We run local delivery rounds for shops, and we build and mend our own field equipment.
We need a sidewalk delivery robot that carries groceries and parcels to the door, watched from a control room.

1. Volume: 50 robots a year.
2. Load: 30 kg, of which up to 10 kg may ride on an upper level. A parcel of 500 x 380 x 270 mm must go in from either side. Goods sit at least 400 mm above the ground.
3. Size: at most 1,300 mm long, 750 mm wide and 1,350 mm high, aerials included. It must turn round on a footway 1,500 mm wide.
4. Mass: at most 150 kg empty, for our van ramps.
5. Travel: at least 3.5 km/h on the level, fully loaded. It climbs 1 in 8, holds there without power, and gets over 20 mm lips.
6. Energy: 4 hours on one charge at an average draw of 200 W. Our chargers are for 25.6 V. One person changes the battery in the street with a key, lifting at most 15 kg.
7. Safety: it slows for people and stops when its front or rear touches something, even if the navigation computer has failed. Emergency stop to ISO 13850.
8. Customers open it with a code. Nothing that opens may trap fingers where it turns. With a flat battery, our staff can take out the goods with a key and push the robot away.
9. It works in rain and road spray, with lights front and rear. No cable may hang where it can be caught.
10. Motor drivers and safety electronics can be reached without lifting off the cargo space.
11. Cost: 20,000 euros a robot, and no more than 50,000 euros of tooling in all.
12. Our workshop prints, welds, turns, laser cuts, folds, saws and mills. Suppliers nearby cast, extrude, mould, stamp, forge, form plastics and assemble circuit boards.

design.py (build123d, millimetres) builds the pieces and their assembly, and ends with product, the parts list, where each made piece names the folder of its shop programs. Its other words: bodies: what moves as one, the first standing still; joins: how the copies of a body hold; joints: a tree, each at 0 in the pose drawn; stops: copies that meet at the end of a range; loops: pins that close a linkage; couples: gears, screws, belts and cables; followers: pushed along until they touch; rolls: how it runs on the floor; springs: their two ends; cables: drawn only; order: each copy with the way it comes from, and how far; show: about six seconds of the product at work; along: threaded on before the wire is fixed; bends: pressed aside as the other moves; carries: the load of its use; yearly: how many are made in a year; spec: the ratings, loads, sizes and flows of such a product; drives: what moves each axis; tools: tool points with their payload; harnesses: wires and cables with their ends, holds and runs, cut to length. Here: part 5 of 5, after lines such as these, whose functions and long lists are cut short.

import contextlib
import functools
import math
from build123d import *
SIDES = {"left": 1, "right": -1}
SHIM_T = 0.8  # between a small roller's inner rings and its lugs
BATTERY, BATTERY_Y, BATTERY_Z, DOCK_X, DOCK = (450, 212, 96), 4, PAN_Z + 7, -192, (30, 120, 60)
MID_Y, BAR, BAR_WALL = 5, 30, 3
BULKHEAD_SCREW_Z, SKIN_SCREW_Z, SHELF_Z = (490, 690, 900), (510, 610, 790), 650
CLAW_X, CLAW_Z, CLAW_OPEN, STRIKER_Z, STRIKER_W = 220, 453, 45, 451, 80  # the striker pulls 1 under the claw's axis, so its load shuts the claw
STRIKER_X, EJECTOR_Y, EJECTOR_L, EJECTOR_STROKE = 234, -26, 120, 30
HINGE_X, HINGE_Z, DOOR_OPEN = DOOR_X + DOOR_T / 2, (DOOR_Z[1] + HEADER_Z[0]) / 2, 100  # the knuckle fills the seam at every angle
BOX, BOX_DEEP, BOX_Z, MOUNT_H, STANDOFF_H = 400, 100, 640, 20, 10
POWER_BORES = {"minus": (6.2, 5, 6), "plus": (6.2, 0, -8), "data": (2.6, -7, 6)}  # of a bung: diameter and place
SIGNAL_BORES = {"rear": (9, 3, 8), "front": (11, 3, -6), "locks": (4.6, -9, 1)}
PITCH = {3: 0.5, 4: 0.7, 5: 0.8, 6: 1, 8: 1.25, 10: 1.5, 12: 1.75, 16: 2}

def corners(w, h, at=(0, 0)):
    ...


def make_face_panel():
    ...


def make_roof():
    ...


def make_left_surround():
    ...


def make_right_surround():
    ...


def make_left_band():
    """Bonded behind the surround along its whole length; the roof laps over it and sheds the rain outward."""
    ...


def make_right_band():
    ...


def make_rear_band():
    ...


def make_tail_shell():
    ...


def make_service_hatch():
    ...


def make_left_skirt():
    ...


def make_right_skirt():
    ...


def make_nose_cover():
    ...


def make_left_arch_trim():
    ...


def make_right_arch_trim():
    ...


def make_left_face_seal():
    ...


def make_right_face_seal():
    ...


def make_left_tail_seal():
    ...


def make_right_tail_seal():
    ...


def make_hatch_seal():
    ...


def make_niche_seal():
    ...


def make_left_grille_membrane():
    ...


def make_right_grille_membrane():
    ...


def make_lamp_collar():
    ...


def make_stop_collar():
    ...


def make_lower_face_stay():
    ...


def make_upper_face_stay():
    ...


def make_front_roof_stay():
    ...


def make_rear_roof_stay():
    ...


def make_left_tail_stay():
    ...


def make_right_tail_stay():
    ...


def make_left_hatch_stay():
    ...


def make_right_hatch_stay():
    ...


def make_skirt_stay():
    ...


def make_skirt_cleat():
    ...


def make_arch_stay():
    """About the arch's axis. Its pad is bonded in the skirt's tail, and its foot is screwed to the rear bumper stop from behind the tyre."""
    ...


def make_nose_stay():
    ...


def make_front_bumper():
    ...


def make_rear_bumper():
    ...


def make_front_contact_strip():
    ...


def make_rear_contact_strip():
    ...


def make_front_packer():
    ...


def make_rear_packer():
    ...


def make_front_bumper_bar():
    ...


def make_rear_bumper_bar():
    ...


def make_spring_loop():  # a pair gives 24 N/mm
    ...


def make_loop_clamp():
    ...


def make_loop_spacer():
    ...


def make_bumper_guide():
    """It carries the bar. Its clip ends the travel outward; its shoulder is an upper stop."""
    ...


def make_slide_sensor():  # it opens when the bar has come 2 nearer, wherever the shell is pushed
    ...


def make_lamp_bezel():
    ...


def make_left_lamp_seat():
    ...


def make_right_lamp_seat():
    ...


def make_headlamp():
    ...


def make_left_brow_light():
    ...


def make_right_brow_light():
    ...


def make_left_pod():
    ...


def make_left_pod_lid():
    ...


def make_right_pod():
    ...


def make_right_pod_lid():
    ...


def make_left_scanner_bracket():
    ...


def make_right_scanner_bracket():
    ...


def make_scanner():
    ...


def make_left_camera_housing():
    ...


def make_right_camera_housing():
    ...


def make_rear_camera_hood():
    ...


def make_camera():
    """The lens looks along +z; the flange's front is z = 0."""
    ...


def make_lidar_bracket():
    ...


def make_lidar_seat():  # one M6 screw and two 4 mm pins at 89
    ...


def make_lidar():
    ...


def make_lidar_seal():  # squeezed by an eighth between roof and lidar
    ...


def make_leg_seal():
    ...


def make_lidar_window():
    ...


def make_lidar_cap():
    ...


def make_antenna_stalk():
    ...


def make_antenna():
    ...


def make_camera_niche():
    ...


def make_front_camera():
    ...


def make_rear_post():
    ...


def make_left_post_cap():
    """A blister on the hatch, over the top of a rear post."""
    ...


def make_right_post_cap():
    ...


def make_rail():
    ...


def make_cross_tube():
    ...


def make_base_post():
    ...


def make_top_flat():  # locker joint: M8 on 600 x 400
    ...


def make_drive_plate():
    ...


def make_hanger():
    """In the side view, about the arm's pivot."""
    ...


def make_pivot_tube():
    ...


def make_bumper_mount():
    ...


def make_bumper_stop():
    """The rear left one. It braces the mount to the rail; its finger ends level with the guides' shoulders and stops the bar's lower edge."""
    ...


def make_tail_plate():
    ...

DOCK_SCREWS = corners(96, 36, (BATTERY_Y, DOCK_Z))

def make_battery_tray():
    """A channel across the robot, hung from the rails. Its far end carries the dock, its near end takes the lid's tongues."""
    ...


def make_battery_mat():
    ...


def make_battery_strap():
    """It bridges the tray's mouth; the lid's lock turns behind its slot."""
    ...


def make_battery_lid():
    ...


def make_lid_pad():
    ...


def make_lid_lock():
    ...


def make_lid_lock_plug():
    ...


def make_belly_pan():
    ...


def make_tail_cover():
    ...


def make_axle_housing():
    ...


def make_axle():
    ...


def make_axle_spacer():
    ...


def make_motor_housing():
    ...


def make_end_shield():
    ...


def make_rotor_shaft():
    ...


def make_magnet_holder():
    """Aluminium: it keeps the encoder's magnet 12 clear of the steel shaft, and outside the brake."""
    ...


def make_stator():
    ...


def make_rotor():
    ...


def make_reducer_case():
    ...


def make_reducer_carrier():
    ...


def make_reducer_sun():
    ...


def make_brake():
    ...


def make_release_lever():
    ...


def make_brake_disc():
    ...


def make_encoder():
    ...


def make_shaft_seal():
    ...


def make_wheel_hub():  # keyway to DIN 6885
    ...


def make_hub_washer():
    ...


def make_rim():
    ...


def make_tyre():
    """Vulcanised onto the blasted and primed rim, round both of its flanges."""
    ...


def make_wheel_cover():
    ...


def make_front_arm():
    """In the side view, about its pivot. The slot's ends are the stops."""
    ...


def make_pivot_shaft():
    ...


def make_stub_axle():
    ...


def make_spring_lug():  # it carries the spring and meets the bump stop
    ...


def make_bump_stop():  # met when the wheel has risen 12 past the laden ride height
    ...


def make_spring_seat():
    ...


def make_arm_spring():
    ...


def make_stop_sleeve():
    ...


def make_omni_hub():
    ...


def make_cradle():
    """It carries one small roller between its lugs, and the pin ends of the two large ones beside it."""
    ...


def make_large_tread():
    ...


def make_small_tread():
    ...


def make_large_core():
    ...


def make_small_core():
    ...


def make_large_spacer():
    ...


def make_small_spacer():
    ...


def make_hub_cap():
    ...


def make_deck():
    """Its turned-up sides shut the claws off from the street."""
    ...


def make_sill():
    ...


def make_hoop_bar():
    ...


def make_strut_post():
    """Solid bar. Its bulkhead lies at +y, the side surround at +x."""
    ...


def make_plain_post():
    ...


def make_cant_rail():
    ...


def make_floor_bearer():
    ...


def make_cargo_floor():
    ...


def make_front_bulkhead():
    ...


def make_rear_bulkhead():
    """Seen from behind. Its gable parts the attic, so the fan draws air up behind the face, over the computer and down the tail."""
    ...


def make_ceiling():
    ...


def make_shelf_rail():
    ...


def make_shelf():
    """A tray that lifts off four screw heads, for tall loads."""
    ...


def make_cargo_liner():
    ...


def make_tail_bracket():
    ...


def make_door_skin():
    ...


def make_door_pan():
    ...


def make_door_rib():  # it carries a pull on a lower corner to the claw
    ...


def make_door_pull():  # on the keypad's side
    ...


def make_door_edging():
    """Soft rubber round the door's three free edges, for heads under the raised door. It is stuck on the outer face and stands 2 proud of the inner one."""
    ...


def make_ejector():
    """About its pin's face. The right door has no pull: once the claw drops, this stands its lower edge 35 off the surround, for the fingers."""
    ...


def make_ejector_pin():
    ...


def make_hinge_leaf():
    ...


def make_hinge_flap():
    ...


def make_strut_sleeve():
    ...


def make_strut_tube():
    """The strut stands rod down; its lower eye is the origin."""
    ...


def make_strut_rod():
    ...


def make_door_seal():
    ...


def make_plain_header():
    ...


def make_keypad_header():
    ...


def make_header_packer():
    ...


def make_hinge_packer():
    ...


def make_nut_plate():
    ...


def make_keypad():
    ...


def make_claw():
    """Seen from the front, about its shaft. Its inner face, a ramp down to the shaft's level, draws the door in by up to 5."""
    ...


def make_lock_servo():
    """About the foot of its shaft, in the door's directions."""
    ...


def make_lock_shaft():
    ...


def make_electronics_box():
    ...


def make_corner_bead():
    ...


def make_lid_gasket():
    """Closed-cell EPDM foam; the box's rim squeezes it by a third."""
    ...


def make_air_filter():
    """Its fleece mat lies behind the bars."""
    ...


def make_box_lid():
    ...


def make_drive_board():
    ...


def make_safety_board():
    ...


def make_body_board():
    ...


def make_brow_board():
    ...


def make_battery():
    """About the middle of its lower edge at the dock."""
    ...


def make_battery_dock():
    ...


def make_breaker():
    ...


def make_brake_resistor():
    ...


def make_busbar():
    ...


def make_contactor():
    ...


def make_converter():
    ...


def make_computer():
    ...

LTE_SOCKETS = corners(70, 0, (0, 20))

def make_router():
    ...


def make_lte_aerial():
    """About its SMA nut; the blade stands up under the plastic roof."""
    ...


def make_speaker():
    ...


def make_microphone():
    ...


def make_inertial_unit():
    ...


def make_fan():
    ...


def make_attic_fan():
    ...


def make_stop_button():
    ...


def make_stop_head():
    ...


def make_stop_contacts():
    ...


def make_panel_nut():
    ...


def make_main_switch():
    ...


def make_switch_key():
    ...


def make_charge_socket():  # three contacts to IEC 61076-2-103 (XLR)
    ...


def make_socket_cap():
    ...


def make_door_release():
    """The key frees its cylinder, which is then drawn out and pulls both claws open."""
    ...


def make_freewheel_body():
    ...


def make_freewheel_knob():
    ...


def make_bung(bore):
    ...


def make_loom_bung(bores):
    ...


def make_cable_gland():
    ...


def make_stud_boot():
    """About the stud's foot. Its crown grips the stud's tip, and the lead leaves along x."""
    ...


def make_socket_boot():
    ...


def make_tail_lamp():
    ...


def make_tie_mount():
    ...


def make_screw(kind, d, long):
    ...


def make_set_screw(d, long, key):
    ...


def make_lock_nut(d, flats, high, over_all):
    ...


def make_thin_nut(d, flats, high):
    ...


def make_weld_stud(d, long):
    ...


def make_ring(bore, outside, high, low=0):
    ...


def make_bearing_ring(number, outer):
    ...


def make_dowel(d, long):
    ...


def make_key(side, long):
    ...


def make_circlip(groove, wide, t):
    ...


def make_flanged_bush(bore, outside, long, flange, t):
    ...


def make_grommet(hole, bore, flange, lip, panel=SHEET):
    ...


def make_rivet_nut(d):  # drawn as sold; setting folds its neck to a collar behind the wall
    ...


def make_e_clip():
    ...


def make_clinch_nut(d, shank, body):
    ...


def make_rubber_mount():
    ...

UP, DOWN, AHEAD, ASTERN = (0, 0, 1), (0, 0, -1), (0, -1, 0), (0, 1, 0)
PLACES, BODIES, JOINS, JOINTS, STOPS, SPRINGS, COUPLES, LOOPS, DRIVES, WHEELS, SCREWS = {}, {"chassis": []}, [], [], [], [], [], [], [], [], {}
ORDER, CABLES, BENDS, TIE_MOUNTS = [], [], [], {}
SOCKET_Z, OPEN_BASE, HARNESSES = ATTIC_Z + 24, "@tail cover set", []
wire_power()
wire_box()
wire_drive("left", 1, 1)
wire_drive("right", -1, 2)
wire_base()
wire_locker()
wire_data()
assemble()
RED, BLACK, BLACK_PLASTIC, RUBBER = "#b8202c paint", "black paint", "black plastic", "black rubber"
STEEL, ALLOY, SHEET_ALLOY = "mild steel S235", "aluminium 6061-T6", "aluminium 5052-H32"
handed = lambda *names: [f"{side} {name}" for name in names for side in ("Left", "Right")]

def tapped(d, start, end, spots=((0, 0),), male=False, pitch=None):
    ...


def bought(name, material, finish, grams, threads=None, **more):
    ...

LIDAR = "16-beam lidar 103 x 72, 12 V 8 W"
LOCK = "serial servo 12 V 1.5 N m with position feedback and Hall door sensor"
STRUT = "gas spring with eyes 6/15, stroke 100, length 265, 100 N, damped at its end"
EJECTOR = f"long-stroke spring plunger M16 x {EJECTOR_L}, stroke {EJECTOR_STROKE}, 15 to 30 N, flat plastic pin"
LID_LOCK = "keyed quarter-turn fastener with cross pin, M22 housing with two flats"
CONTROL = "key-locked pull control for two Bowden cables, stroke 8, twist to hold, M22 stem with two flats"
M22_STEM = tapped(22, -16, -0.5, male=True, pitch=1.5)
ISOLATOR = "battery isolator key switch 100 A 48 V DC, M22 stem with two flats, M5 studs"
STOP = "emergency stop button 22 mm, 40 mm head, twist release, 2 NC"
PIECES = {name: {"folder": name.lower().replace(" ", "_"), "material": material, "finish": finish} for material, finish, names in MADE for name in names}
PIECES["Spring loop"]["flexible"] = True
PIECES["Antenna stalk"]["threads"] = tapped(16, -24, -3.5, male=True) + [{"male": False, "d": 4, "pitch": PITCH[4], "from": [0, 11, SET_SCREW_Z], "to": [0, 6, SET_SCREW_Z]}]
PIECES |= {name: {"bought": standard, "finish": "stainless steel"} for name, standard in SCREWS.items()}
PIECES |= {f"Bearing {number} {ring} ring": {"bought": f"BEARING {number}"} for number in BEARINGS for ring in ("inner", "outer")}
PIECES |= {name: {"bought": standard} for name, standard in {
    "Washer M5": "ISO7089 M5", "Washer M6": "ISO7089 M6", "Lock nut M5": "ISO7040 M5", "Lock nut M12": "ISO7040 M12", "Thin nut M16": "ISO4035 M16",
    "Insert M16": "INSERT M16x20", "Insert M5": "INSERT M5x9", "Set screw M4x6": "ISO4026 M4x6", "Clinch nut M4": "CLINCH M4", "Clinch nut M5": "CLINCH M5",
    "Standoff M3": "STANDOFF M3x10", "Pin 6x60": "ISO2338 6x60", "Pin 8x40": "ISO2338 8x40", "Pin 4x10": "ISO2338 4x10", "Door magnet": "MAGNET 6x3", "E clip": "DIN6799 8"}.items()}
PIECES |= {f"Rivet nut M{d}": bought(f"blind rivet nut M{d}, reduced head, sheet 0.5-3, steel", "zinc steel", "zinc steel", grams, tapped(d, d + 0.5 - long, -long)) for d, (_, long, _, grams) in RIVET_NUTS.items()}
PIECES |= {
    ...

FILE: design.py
    "Niche seal": bought("self-adhesive EPDM sealing strip 3 x 3, 300 long", "rubber EPDM", RUBBER, 3),
    **{name: bought("self-adhesive waterproof acoustic membrane 96 x 37 on a foam frame", "foam", RUBBER, 1) for name in handed("grille membrane")},
    "Lamp collar": bought("EPDM sealing sleeve 56 x 60 x 22", "rubber EPDM", RUBBER, 9),
    "Stop collar": bought("self-adhesive EPDM sealing collar 49 x 14 for a 22 mm stop button", "rubber EPDM", "yellow plastic", 19),
    "Washer M4": bought("large washer 4.3 x 12 x 1, stainless", "stainless steel 304", "stainless steel", 0.8),
    "Weld stud": bought("weld stud M5 x 20, ISO 13918 PT, aluminium AlMg3", SHEET_ALLOY, "aluminium", 1.1, tapped(5, 2, 20, male=True)),
    "Roller shim": bought(f"shim ring 6 x 9 x {SHIM_T}, stainless", "stainless steel 304", "stainless steel", 0.2),
    "Sealing washer": bought("EPDM sealing washer 5 x 14 x 1.5", "rubber EPDM", RUBBER, 0.3),
    "Door edging": bought("self-adhesive soft EPDM edge profile 12 x 6.5, 1450 long", "rubber EPDM", RUBBER, 70),
    "Wide bung": bought("slit rubber cable bung 32, bore 11", "rubber EPDM", RUBBER, 11),
    "Narrow bung": bought("slit rubber cable bung 32, bore 6", "rubber EPDM", RUBBER, 12),
    "Drive bung": bought("slit rubber cable bung 32, bore 12", "rubber EPDM", RUBBER, 10),
    "Power bung": bought("slit rubber cable bung 32, three bores, for wires to 6.5", "rubber EPDM", RUBBER, 10),
    "Signal bung": bought("slit rubber cable bung 32, three bores, for cables to 11.5", "rubber EPDM", RUBBER, 8),
    "Stud boot": bought("rubber terminal boot for an M5 stud and 10 mm2 wire", "rubber EPDM", RUBBER, 4),
    "Socket boot": bought("rubber rear boot for an XLR socket", "rubber EPDM", RUBBER, 6),
    "Cable gland": bought("cable gland M12 x 1.5, nylon, IP68", "PA6", "grey plastic", 4, tapped(12, -8, 0, male=True, pitch=1.5)),
    "Gland nut": bought("gland locknut M12 x 1.5, 18 across, nylon", "PA6", "grey plastic", 1, tapped(12, 0, 5, pitch=1.5)),
    "Air filter": bought("filter grille with fleece mat for a 60 mm opening, IP54", "ABS", BLACK_PLASTIC, 14),
    "Corner bead": bought("neutral-cure silicone sealant, bead 96 long", "silicone", "grey plastic", 8),
    "Socket cap": bought("rubber sealing cap for an XLR socket", "rubber EPDM", RUBBER, 4),
    "Rubber mount": bought("rubber buffer mount 20 x 20 M6, two tapped holes", "zinc steel", RUBBER, 17, tapped(6, 0, 7) + tapped(6, MOUNT_H, MOUNT_H - 7)),
    "Tie mount": bought("self-adhesive cable tie mount 20 x 20", "PA6", BLACK_PLASTIC, 1),
    "Strut tube": bought(STRUT, STEEL, BLACK, 62),
    "Strut rod": bought(STRUT, "steel C45", "chrome", 32),
    "Ejector": bought(EJECTOR, "stainless steel 303", "stainless steel", 125, tapped(16, -EJECTOR_L - 6, -6, male=True)),
    "Ejector pin": bought(EJECTOR, "acetal (POM)", "white plastic", 4),
    "Lock servo": bought(LOCK, "PA6-GF30", BLACK_PLASTIC, 75),
    "Lock shaft": bought(LOCK, "steel", "steel", 10, [{"male": False, "d": 3, "pitch": 0.5, "from": [0, -1.4, 0], "to": [0, 8, 0]}]),
    "Battery": bought("slide-in LiFePO4 battery pack 25.6 V 40 Ah with protection board, thermistor, CAN gauge, 40 A slow fuse and a fused, diode-blocked charge input", "ABS", "dark grey plastic", 10500),
    "Battery dock": bought("sealed blind-mate dock for the pack, 60 A, with charge and data contacts", "PBT-GF30 V0", BLACK_PLASTIC, 300,
                           [{"male": False, "d": 5, "pitch": PITCH[5], "from": [DOCK_X - DOCK[0], *s], "to": [DOCK_X - DOCK[0] + 10, *s]} for s in DOCK_SCREWS]),
    "Lid lock": bought(LID_LOCK, "zinc", "chrome", 30, M22_STEM),
    "Lid lock plug": bought(LID_LOCK, "zinc", "chrome", 30),
    "Door release": bought("key-locked emergency release for two Bowden cables, M22 stem with two flats", "zinc", "chrome", 105, M22_STEM),
    "Freewheel body": bought(CONTROL, "zinc", "chrome", 80, M22_STEM),
    "Freewheel knob": bought(CONTROL, "PA6", "yellow plastic", 45),
    "Slide sensor": bought("inductive proximity sensor M12 x 1, 10 mm on all metals, 24 V, normally closed, with lead", "brass", "nickel", 45, tapped(12, -14, -0.5, male=True, pitch=1)),
    "Sensor nut": bought("thin nut M12 x 1, 17 across, brass", "brass", "nickel", 4.6, tapped(12, 0, 4, pitch=1)),
    "Brake resistor": bought("aluminium-clad braking resistor 4.7 ohm, 60 W rating, sealed, with a 130 C thermal cut-out in series and silicone cable", "aluminium", "aluminium", 110),
    "LTE aerial": bought("LTE blade aerial 0.7 to 2.7 GHz, angled SMA plug", "ABS", BLACK_PLASTIC, 18, tapped(6.35, 0, 6, pitch=0.706)),
    "Attic fan": bought("cooling fan 120 mm, 12 V 2.4 W, 130 m3/h", "PBT-GF30", BLACK_PLASTIC, 160),
    "Breaker": bought("thermal circuit breaker, two circuits 25 A and 15 A, 48 V DC", "PBT-GF30 V0", BLACK_PLASTIC, 180),
    "Busbar": bought("insulated busbar, four M5 studs, 100 A", "PBT-GF30 V0", BLACK_PLASTIC, 110),
    "Contactor": bought("sealed DC contactor 50 A, coil 24 V 3 W, with mirror contact", "PBT-GF30 V0", BLACK_PLASTIC, 190),
    "Converter": bought("DC-DC converter 24 V to 12 V 10 A", "aluminium", "aluminium", 300),
    "Computer": bought("fanless navigation computer 12 V 45 W with CAN and three RS-485 ports", "aluminium", "black anodised", 2400),
    "Router": bought("LTE router with satellite receiver, 12 V 6 W", "aluminium", "dark grey paint", 350, [{"male": True, "d": 6.35, "pitch": 0.706, "from": [x, 41, z], "to": [x, 48, z]} for x, z in LTE_SOCKETS]),
    "Speaker": bought("boxed loudspeaker 8 ohm 3 W", "ABS", BLACK_PLASTIC, 110),
    "Microphone": bought("USB microphone pair 5 V", "ABS", BLACK_PLASTIC, 50),
    "Inertial unit": bought("USB inertial measurement unit 5 V", "aluminium", "orange paint", 40),
    "Fan": bought("box cooling fan 60 mm, 12 V 1.4 W", "PBT-GF30", BLACK_PLASTIC, 41),
    "Keypad": bought("sealed 12-key serial code panel 12 V, self-adhesive", "PC", "dark grey plastic", 35),
    "Stop button": bought(STOP, "PA6", "yellow plastic", 14, tapped(22, -13, -0.5, male=True, pitch=1.5)),
    "Stop head": bought(STOP, "PA6", "red plastic", 14),
    "Stop contacts": bought(STOP, "PA6", "grey plastic", 28),
    "Panel nut": bought("fixing ring M22 x 1.5", "PA6", "grey plastic", 4, tapped(22, -8, -2, pitch=1.5)),
    "Main switch": bought(ISOLATOR, "PBT-GF30 V0", BLACK_PLASTIC, 110, tapped(22, 0.5, 15, male=True, pitch=1.5)),
    "Switch key": bought(ISOLATOR, "PA6", "red plastic", 9),
    "Charge socket": bought("sealed XLR charging socket, M22 stem", "PA6", BLACK_PLASTIC, 9, M22_STEM),
    "Tail lamp": bought("LED tail lamp 56 mm, 12 V 1 W, M22 stem", "PC", "#e01020 plastic", 70, M22_STEM),
    "Headlamp": bought("sealed LED headlamp module 12 V 3 W", "aluminium", "chrome", 130),
    "Lidar": bought(LIDAR, "aluminium", "aluminium", 300, tapped(6, 0, 9)),
    "Lidar window": bought(LIDAR, "PC", "#12384a plastic", 530),
    "Scanner": bought("planar safety laser scanner 50 x 50 x 85, 24 V 4 W, switched fields, RS-485 scan data, with lead", "PC", BLACK_PLASTIC, 200, tapped(4, 0, 8, corners(36, 0))),
    "Camera": bought("sealed fisheye USB camera 5 V, with lead", "aluminium", BLACK_PLASTIC, 30),
    "Front camera": bought("sealed USB driving camera 5 V", "aluminium", BLACK_PLASTIC, 160, tapped(3, 0, 7, corners(38, 0))),
    "Antenna": bought("satellite antenna disc 106 mm, 12 mm spigot with SMA socket", "ASA", "#26282c plastic", 190),
    "Front contact strip": bought("safety edge switch 29 x 9, 700 long, with 8k2 end resistor", "rubber EPDM", "#26282c plastic", 190),
    "Rear contact strip": bought("safety edge switch 29 x 9, 650 long, with 8k2 end resistor", "rubber EPDM", "#26282c plastic", 175),
}


def placed(name, piece):
    return [place * piece for place in PLACES[name]]


if __name__ == "__main__":
    assembly = Compound(children=[
        *placed("Roof", make_roof()),  # Roof
        *placed("Tail shell", make_tail_shell()),  # Tail shell
        *placed("Service hatch", make_service_hatch()),  # Service hatch
        *placed("Nose cover", make_nose_cover()),  # Nose cover
        *placed("Front bumper", make_front_bumper()),  # Front bumper
        *placed("Rear bumper", make_rear_bumper()),  # Rear bumper
        *placed("Left surround", make_left_surround()),  # Left surround
        *placed("Right surround", make_right_surround()),  # Right surround
        *placed("Left skirt", make_left_skirt()),  # Left skirt
        *placed("Right skirt", make_right_skirt()),  # Right skirt
        *placed("Face panel", make_face_panel()),  # Face panel
        *placed("Rear band", make_rear_band()),  # Rear band
        *placed("Left band", make_left_band()),  # Left band
        *placed("Right band", make_right_band()),  # Right band
        *placed("Cargo liner", make_cargo_liner()),  # Cargo liner
        *placed("Header packer", make_header_packer()),  # Header packer
        *placed("Lidar cap", make_lidar_cap()),  # Lidar cap
        *placed("Camera niche", make_camera_niche()),  # Camera niche
        *placed("Rear camera hood", make_rear_camera_hood()),  # Rear camera hood
        *placed("Left pod", make_left_pod()),  # Left pod
        *placed("Right pod", make_right_pod()),  # Right pod
        *placed("Left pod lid", make_left_pod_lid()),  # Left pod lid
        *placed("Right pod lid", make_right_pod_lid()),  # Right pod lid
        *placed("Left camera housing", make_left_camera_housing()),  # Left camera housing
        *placed("Right camera housing", make_right_camera_housing()),  # Right camera housing
        *placed("Left arch trim", make_left_arch_trim()),  # Left arch trim
        *placed("Right arch trim", make_right_arch_trim()),  # Right arch trim
        *placed("Left post cap", make_left_post_cap()),  # Left post cap
        *placed("Right post cap", make_right_post_cap()),  # Right post cap
        *placed("Wheel cover", make_wheel_cover()),  # Wheel cover
        *placed("Hub cap", make_hub_cap()),  # Hub cap
        *placed("Skirt stay", make_skirt_stay()),  # Skirt stay
        *placed("Skirt cleat", make_skirt_cleat()),  # Skirt cleat
        *placed("Arch stay", make_arch_stay()),  # Arch stay
        *placed("Nose stay", make_nose_stay()),  # Nose stay
        *placed("Front packer", make_front_packer()),  # Front packer
        *placed("Rear packer", make_rear_packer()),  # Rear packer
        *placed("Lower face stay", make_lower_face_stay()),  # Lower face stay
        *placed("Upper face stay", make_upper_face_stay()),  # Upper face stay
        *placed("Front roof stay", make_front_roof_stay()),  # Front roof stay
        *placed("Rear roof stay", make_rear_roof_stay()),  # Rear roof stay
        *placed("Left tail stay", make_left_tail_stay()),  # Left tail stay
        *placed("Right tail stay", make_right_tail_stay()),  # Right tail stay
        *placed("Left hatch stay", make_left_hatch_stay()),  # Left hatch stay
        *placed("Right hatch stay", make_right_hatch_stay()),  # Right hatch stay
        *placed("Left lamp seat", make_left_lamp_seat()),  # Left lamp seat
        *placed("Right lamp seat", make_right_lamp_seat()),  # Right lamp seat
        *placed("Left brow light", make_left_brow_light()),  # Left brow light
        *placed("Right brow light", make_right_brow_light()),  # Right brow light
        *placed("Rail", make_rail()),  # Rail
        *placed("Cross tube", make_cross_tube()),  # Cross tube
        *placed("Base post", make_base_post()),  # Base post
        *placed("Top flat", make_top_flat()),  # Top flat
        *placed("Drive plate", make_drive_plate()),  # Drive plate
        *placed("Hanger", make_hanger()),  # Hanger
        *placed("Pivot tube", make_pivot_tube()),  # Pivot tube
        *placed("Bumper mount", make_bumper_mount()),  # Bumper mount
        *placed("Bumper stop", make_bumper_stop()),  # Bumper stop
        *placed("Spring seat", make_spring_seat()),  # Spring seat
        *placed("Spring lug", make_spring_lug()),  # Spring lug
        *placed("Battery tray", make_battery_tray()),  # Battery tray
        *placed("Battery strap", make_battery_strap()),  # Battery strap
        *placed("Left scanner bracket", make_left_scanner_bracket()),  # Left scanner bracket
        *placed("Right scanner bracket", make_right_scanner_bracket()),  # Right scanner bracket
        *placed("Tail plate", make_tail_plate()),  # Tail plate
        *placed("Rear post", make_rear_post()),  # Rear post
        *placed("Loop clamp", make_loop_clamp()),  # Loop clamp
        *placed("Hub washer", make_hub_washer()),  # Hub washer
        *placed("Door rib", make_door_rib()),  # Door rib
        *placed("Door pull", make_door_pull()),  # Door pull
        *placed("Hinge packer", make_hinge_packer()),  # Hinge packer
        *placed("Nut plate", make_nut_plate()),  # Nut plate
        *placed("Magnet holder", make_magnet_holder()),  # Magnet holder
        *placed("Cradle", make_cradle()),  # Cradle
        *placed("Front arm", make_front_arm()),  # Front arm
        *placed("Pivot shaft", make_pivot_shaft()),  # Pivot shaft
        *placed("Stub axle", make_stub_axle()),  # Stub axle
        *placed("Axle", make_axle()),  # Axle
        *placed("Wheel hub", make_wheel_hub()),  # Wheel hub
        *placed("End shield", make_end_shield()),  # End shield
        *placed("Rotor shaft", make_rotor_shaft()),  # Rotor shaft
        *placed("Bumper guide", make_bumper_guide()),  # Bumper guide
        *placed("Claw", make_claw()),  # Claw
        *placed("Strut sleeve", make_strut_sleeve()),  # Strut sleeve
        *placed("Stop sleeve", make_stop_sleeve()),  # Stop sleeve
        *placed("Spring loop", make_spring_loop()),  # Spring loop
        *placed("Sill", make_sill()),  # Sill
        *placed("Hoop bar", make_hoop_bar()),  # Hoop bar
        *placed("Strut post", make_strut_post()),  # Strut post
        *placed("Plain post", make_plain_post()),  # Plain post
        *placed("Cant rail", make_cant_rail()),  # Cant rail
        *placed("Floor bearer", make_floor_bearer()),  # Floor bearer
        *placed("Loop spacer", make_loop_spacer()),  # Loop spacer
        *placed("Large core", make_large_core()),  # Large core
        *placed("Small core", make_small_core()),  # Small core
        *placed("Large spacer", make_large_spacer()),  # Large spacer
        *placed("Small spacer", make_small_spacer()),  # Small spacer
        *placed("Lamp bezel", make_lamp_bezel()),  # Lamp bezel
        *placed("Lidar seat", make_lidar_seat()),  # Lidar seat
        *placed("Front bumper bar", make_front_bumper_bar()),  # Front bumper bar
        *placed("Rear bumper bar", make_rear_bumper_bar()),  # Rear bumper bar
        *placed("Axle housing", make_axle_housing()),  # Axle housing
        *placed("Axle spacer", make_axle_spacer()),  # Axle spacer
        *placed("Motor housing", make_motor_housing()),  # Motor housing
        *placed("Rim", make_rim()),  # Rim
        *placed("Omni hub", make_omni_hub()),  # Omni hub
        *placed("Antenna stalk", make_antenna_stalk()),  # Antenna stalk
        *placed("Deck", make_deck()),  # Deck
        *placed("Cargo floor", make_cargo_floor()),  # Cargo floor
        *placed("Battery lid", make_battery_lid()),  # Battery lid
        *placed("Front bulkhead", make_front_bulkhead()),  # Front bulkhead
        *placed("Rear bulkhead", make_rear_bulkhead()),  # Rear bulkhead
        *placed("Ceiling", make_ceiling()),  # Ceiling
        *placed("Shelf", make_shelf()),  # Shelf
        *placed("Shelf rail", make_shelf_rail()),  # Shelf rail
        *placed("Tail bracket", make_tail_bracket()),  # Tail bracket
        *placed("Lidar bracket", make_lidar_bracket()),  # Lidar bracket
        *placed("Door pan", make_door_pan()),  # Door pan
        *placed("Electronics box", make_electronics_box()),  # Electronics box
        *placed("Box lid", make_box_lid()),  # Box lid
        *placed("Belly pan", make_belly_pan()),  # Belly pan
        *placed("Door skin", make_door_skin()),  # Door skin
        *placed("Plain header", make_plain_header()),  # Plain header
        *placed("Keypad header", make_keypad_header()),  # Keypad header
        *placed("Tail cover", make_tail_cover()),  # Tail cover
        *placed("Tyre", make_tyre()),  # Tyre
        *placed("Large tread", make_large_tread()),  # Large tread
        *placed("Small tread", make_small_tread()),  # Small tread
        *placed("Battery mat", make_battery_mat()),  # Battery mat
        *placed("Door seal", make_door_seal()),  # Door seal
        *placed("Lid pad", make_lid_pad()),  # Lid pad
        *placed("Lid gasket", make_lid_gasket()),  # Lid gasket
        *placed("Arm spring", make_arm_spring()),  # Arm spring
        *placed("Drive board", make_drive_board()),  # Drive board
        *placed("Safety board", make_safety_board()),  # Safety board
        *placed("Body board", make_body_board()),  # Body board
        *placed("Brow board", make_brow_board()),  # Brow board
        *placed("Cap screw M5x110", make_screw("ISO4762", 5, 110)),  # Cap screw M5x110
        *placed("Cap screw M4x40", make_screw("ISO4762", 4, 40)),  # Cap screw M4x40
        *placed("Button screw M3x20", make_screw("ISO7380", 3, 20)),  # Button screw M3x20
        *placed("Cap screw M8x20", make_screw("ISO4762", 8, 20)),  # Cap screw M8x20
        *placed("Cap screw M6x14", make_screw("ISO4762", 6, 14)),  # Cap screw M6x14
        *placed("Button screw M8x25", make_screw("ISO7380", 8, 25)),  # Button screw M8x25
        *placed("Cap screw M5x20", make_screw("ISO4762", 5, 20)),  # Cap screw M5x20
        *placed("Button screw M6x16", make_screw("ISO7380", 6, 16)),  # Button screw M6x16
        *placed("Cap screw M5x8", make_screw("ISO4762", 5, 8)),  # Cap screw M5x8
        *placed("Button screw M5x20", make_screw("ISO7380", 5, 20)),  # Button screw M5x20
        *placed("Button screw M5x12", make_screw("ISO7380", 5, 12)),  # Button screw M5x12
        *placed("Cap screw M8x16", make_screw("ISO4762", 8, 16)),  # Cap screw M8x16
        *placed("Cap screw M4x12", make_screw("ISO4762", 4, 12)),  # Cap screw M4x12
        *placed("Button screw M6x25", make_screw("ISO7380", 6, 25)),  # Button screw M6x25
        *placed("Button screw M4x12", make_screw("ISO7380", 4, 12)),  # Button screw M4x12
        *placed("Button screw M6x20", make_screw("ISO7380", 6, 20)),  # Button screw M6x20
        *placed("Button screw M5x10", make_screw("ISO7380", 5, 10)),  # Button screw M5x10
        *placed("Button screw M5x6", make_screw("ISO7380", 5, 6)),  # Button screw M5x6
        *placed("Button screw M3x8", make_screw("ISO7380", 3, 8)),  # Button screw M3x8
        *placed("Cap screw M4x16", make_screw("ISO4762", 4, 16)),  # Cap screw M4x16
        *placed("Button screw M5x16", make_screw("ISO7380", 5, 16)),  # Button screw M5x16
        *placed("Button screw M5x8", make_screw("ISO7380", 5, 8)),  # Button screw M5x8
        *placed("Button screw M6x8", make_screw("ISO7380", 6, 8)),  # Button screw M6x8
        *placed("Tapping screw 4.2x13", make_screw("TAPPING", 4.2, 13)),  # Tapping screw 4.2x13
        *placed("Cap screw M4x10", make_screw("ISO4762", 4, 10)),  # Cap screw M4x10
        *placed("Button screw M3x6", make_screw("ISO7380", 3, 6)),  # Button screw M3x6
        *placed("Button screw M4x8", make_screw("ISO7380", 4, 8)),  # Button screw M4x8
        *placed("Button screw M6x12", make_screw("ISO7380", 6, 12)),  # Button screw M6x12
        *placed("Tapping screw 2.9x9.5", make_screw("TAPPING", 2.9, 9.5)),  # Tapping screw 2.9x9.5
        *placed("Tapping screw 3.5x13", make_screw("TAPPING", 3.5, 13)),  # Tapping screw 3.5x13
        *placed("Cap screw M4x50", make_screw("ISO4762", 4, 50)),  # Cap screw M4x50
        *placed("Button screw M4x16", make_screw("ISO7380", 4, 16)),  # Button screw M4x16
        *placed("Button screw M4x10", make_screw("ISO7380", 4, 10)),  # Button screw M4x10
        *placed("Button screw M4x20", make_screw("ISO7380", 4, 20)),  # Button screw M4x20
        *placed("Set screw M4x6", make_set_screw(4, 6, 2)),  # Set screw M4x6

        *placed("Bearing 626 inner ring", make_bearing_ring(626, outer=False)),  # Bearing 626 inner ring
        *placed("Bearing 626 outer ring", make_bearing_ring(626, outer=True)),  # Bearing 626 outer ring
        *placed("Bearing 608 inner ring", make_bearing_ring(608, outer=False)),  # Bearing 608 inner ring
        *placed("Bearing 608 outer ring", make_bearing_ring(608, outer=True)),  # Bearing 608 outer ring
        *placed("Bearing 6001 inner ring", make_bearing_ring(6001, outer=False)),  # Bearing 6001 inner ring
        *placed("Bearing 6001 outer ring", make_bearing_ring(6001, outer=True)),  # Bearing 6001 outer ring
        *placed("Bearing 6202 inner ring", make_bearing_ring(6202, outer=False)),  # Bearing 6202 inner ring
        *placed("Bearing 6202 outer ring", make_bearing_ring(6202, outer=True)),  # Bearing 6202 outer ring
        *placed("Bearing 6204 inner ring", make_bearing_ring(6204, outer=False)),  # Bearing 6204 inner ring
        *placed("Bearing 6204 outer ring", make_bearing_ring(6204, outer=True)),  # Bearing 6204 outer ring
        *placed("Washer M6", make_ring(6.4, 12, 1.6)),  # Washer M6
        *placed("Washer M5", make_ring(5.3, 10, 1)),  # Washer M5
        *placed("Lock nut M12", make_lock_nut(12, 18, 10.8, 14.4)),  # Lock nut M12
        *placed("Lock nut M5", make_lock_nut(5, 8, 4.7, 6.2)),  # Lock nut M5
        *placed("Weld stud", make_weld_stud(5, 20)),  # Weld stud
        *placed("Thin nut M16", make_thin_nut(16, 24, 8)),  # Thin nut M16
        *placed("Washer M4", make_ring(4.3, 12, 1)),  # Washer M4
        *placed("Roller shim", make_ring(6.1, 9, SHIM_T)),  # Roller shim
        *placed("Sealing washer", make_ring(5, 14, 1.5)),  # Sealing washer
        *placed("Insert M16", make_ring(16, 17, 0, -20)),  # Insert M16
        *placed("Insert M5", make_ring(5, 6, 0, -9)),  # Insert M5
        *placed("Clinch nut M4", make_clinch_nut(4, 5.4, 7.9)),  # Clinch nut M4
        *placed("Clinch nut M5", make_clinch_nut(5, 6.4, 8.7)),  # Clinch nut M5
        *placed("Standoff M3", make_ring(3, 4.2, STANDOFF_H)),  # Standoff M3
        *placed("Pin 6x60", make_dowel(6, 60)),  # Pin 6x60
        *placed("Pin 8x40", make_dowel(8, 40)),  # Pin 8x40
        *placed("Door magnet", make_dowel(6, 3)),  # Door magnet
        *placed("Pin 4x10", make_dowel(4, 10)),  # Pin 4x10
        *placed("Encoder magnet", make_dowel(6, 3)),  # Encoder magnet
        *placed("E clip", make_e_clip()),  # E clip
        *placed("Rivet nut M4", make_rivet_nut(4)),  # Rivet nut M4
        *placed("Rivet nut M5", make_rivet_nut(5)),  # Rivet nut M5
        *placed("Rivet nut M6", make_rivet_nut(6)),  # Rivet nut M6
        *placed("Stator", make_stator()),  # Stator
        *placed("Rotor", make_rotor()),  # Rotor
        *placed("Reducer case", make_reducer_case()),  # Reducer case
        *placed("Reducer carrier", make_reducer_carrier()),  # Reducer carrier
        *placed("Reducer sun", make_reducer_sun()),  # Reducer sun
        *placed("Brake", make_brake()),  # Brake
        *placed("Brake disc", make_brake_disc()),  # Brake disc
        *placed("Release lever", make_release_lever()),  # Release lever
        *placed("Encoder", make_encoder()),  # Encoder
        *placed("Shaft seal", make_shaft_seal()),  # Shaft seal
        *placed("Key 6x6", make_key(6, 20)),  # Key 6x6
        *placed("Key 3x3", make_key(3, 10)),  # Key 3x3
        *placed("Circlip 20", make_circlip(19, 2.6, 1.2)),  # Circlip 20
        *placed("Circlip 15", make_circlip(14.3, 2.2, 1)),  # Circlip 15
        *placed("Pivot bush", make_flanged_bush(20, 23, 16.5, 30, 1.5)),  # Pivot bush
        *placed("Hinge leaf", make_hinge_leaf()),  # Hinge leaf
        *placed("Hinge flap", make_hinge_flap()),  # Hinge flap
        *placed("Bump stop", make_bump_stop()),  # Bump stop
        *placed("Left face seal", make_left_face_seal()),  # Left face seal
        *placed("Right face seal", make_right_face_seal()),  # Right face seal
        *placed("Left tail seal", make_left_tail_seal()),  # Left tail seal
        *placed("Right tail seal", make_right_tail_seal()),  # Right tail seal
        *placed("Hatch seal", make_hatch_seal()),  # Hatch seal
        *placed("Niche seal", make_niche_seal()),  # Niche seal
        *placed("Left grille membrane", make_left_grille_membrane()),  # Left grille membrane
        *placed("Right grille membrane", make_right_grille_membrane()),  # Right grille membrane
        *placed("Lamp collar", make_lamp_collar()),  # Lamp collar
        *placed("Stop collar", make_stop_collar()),  # Stop collar
        *placed("Door edging", make_door_edging()),  # Door edging
        *placed("Wide bung", make_bung(11)),  # Wide bung
        *placed("Narrow bung", make_bung(6)),  # Narrow bung
        *placed("Drive bung", make_bung(12)),  # Drive bung
        *placed("Power bung", make_loom_bung(POWER_BORES)),  # Power bung
        *placed("Signal bung", make_loom_bung(SIGNAL_BORES)),  # Signal bung
        *placed("Stud boot", make_stud_boot()),  # Stud boot
        *placed("Socket boot", make_socket_boot()),  # Socket boot
        *placed("Cable gland", make_cable_gland()),  # Cable gland
        *placed("Gland nut", make_thin_nut(12, 18, 5)),  # Gland nut
        *placed("Air filter", make_air_filter()),  # Air filter
        *placed("Corner bead", make_corner_bead()),  # Corner bead
        *placed("Socket cap", make_socket_cap()),  # Socket cap
        *placed("Battery dock", make_battery_dock()),  # Battery dock
        *placed("Lid lock", make_lid_lock()),  # Lid lock
        *placed("Lid lock plug", make_lid_lock_plug()),  # Lid lock plug
        *placed("Door release", make_door_release()),  # Door release
        *placed("Freewheel body", make_freewheel_body()),  # Freewheel body
        *placed("Freewheel knob", make_freewheel_knob()),  # Freewheel knob
        *placed("Slide sensor", make_slide_sensor()),  # Slide sensor
        *placed("Sensor nut", make_thin_nut(12, 17, 4)),  # Sensor nut
        *placed("Brake resistor", make_brake_resistor()),  # Brake resistor
        *placed("LTE aerial", make_lte_aerial()),  # LTE aerial
        *placed("Attic fan", make_attic_fan()),  # Attic fan
        *placed("Grommet 40", make_grommet(40, 32, 48, 2.2)),  # Grommet 40
        *placed("Grommet 25", make_grommet(25, 19, 31, 2)),  # Grommet 25
        *placed("Cable bush", make_flanged_bush(16, 18, 12, 24, 1)),  # Cable bush
        *placed("Lidar seal", make_lidar_seal()),  # Lidar seal
        *placed("Leg seal", make_leg_seal()),  # Leg seal
        *placed("Rubber mount", make_rubber_mount()),  # Rubber mount
        *placed("Tie mount", make_tie_mount()),  # Tie mount
        *placed("Strut tube", make_strut_tube()),  # Strut tube
        *placed("Strut rod", make_strut_rod()),  # Strut rod
        *placed("Ejector", make_ejector()),  # Ejector
        *placed("Ejector pin", make_ejector_pin()),  # Ejector pin
        *placed("Lock servo", make_lock_servo()),  # Lock servo
        *placed("Lock shaft", make_lock_shaft()),  # Lock shaft
        *placed("Battery", make_battery()),  # Battery
        *placed("Breaker", make_breaker()),  # Breaker
        *placed("Busbar", make_busbar()),  # Busbar
        *placed("Contactor", make_contactor()),  # Contactor
        *placed("Converter", make_converter()),  # Converter
        *placed("Computer", make_computer()),  # Computer
        *placed("Router", make_router()),  # Router
        *placed("Speaker", make_speaker()),  # Speaker
        *placed("Microphone", make_microphone()),  # Microphone
        *placed("Inertial unit", make_inertial_unit()),  # Inertial unit
        *placed("Fan", make_fan()),  # Fan
        *placed("Keypad", make_keypad()),  # Keypad
        *placed("Stop button", make_stop_button()),  # Stop button
        *placed("Stop head", make_stop_head()),  # Stop head
        *placed("Stop contacts", make_stop_contacts()),  # Stop contacts
        *placed("Panel nut", make_panel_nut()),  # Panel nut
        *placed("Main switch", make_main_switch()),  # Main switch
        *placed("Switch key", make_switch_key()),  # Switch key
        *placed("Charge socket", make_charge_socket()),  # Charge socket
        *placed("Tail lamp", make_tail_lamp()),  # Tail lamp
        *placed("Headlamp", make_headlamp()),  # Headlamp
        *placed("Lidar", make_lidar()),  # Lidar
        *placed("Lidar window", make_lidar_window()),  # Lidar window
        *placed("Scanner", make_scanner()),  # Scanner
        *placed("Camera", make_camera()),  # Camera
        *placed("Front camera", make_front_camera()),  # Front camera
        *placed("Antenna", make_antenna()),  # Antenna
        *placed("Front contact strip", make_front_contact_strip()),  # Front contact strip
        *placed("Rear contact strip", make_rear_contact_strip()),  # Rear contact strip
    ])

product = {
    "name": "Sidewalk delivery robot",
    "yearly": 50,
    "pieces": PIECES,
    "bodies": BODIES,
    "joins": JOINS,
    "joints": JOINTS,
    "stops": STOPS,
    "loops": LOOPS,
    "couples": COUPLES,
    "followers": [{"joint": "ejector", "between": ["Ejector pin-1", "Door pan-2"], "toward": 1}],
    "springs": SPRINGS,
    "bends": BENDS,
    "cables": CABLES,
    "drives": DRIVES,
    "rolls": {"along": list(AHEAD), "wheels": WHEELS},
    "tools": [{"on": "Cargo floor-1", "at": [0, MID_Y, SHELF_Z], "payload_kg": 30}],
    "carries": [{"on": ["Cargo liner-1"], "newtons": 300}, {"on": ["Shelf-1"], "newtons": 100}],
    "harnesses": HARNESSES,
    "order": ORDER,
    "show": [{"move": {"roll": 900}, "seconds": 2.5}, {"light": True, "seconds": 0.3},
             {"move": {f"{side} claw": CLAW_OPEN for side in SIDES}, "seconds": 0.4}, {"move": {f"{side} door": DOOR_OPEN for side in SIDES}, "seconds": 1.4},
             {"move": {f"{side} door": 0 for side in SIDES}, "seconds": 1.2}, {"move": {f"{side} claw": 0 for side in SIDES}, "seconds": 0.4}],
    "spec": {"size": [650, 1150, None], "grams": 120000, "volts": 25.6, "watts": 200, "run_hours": 4},
}
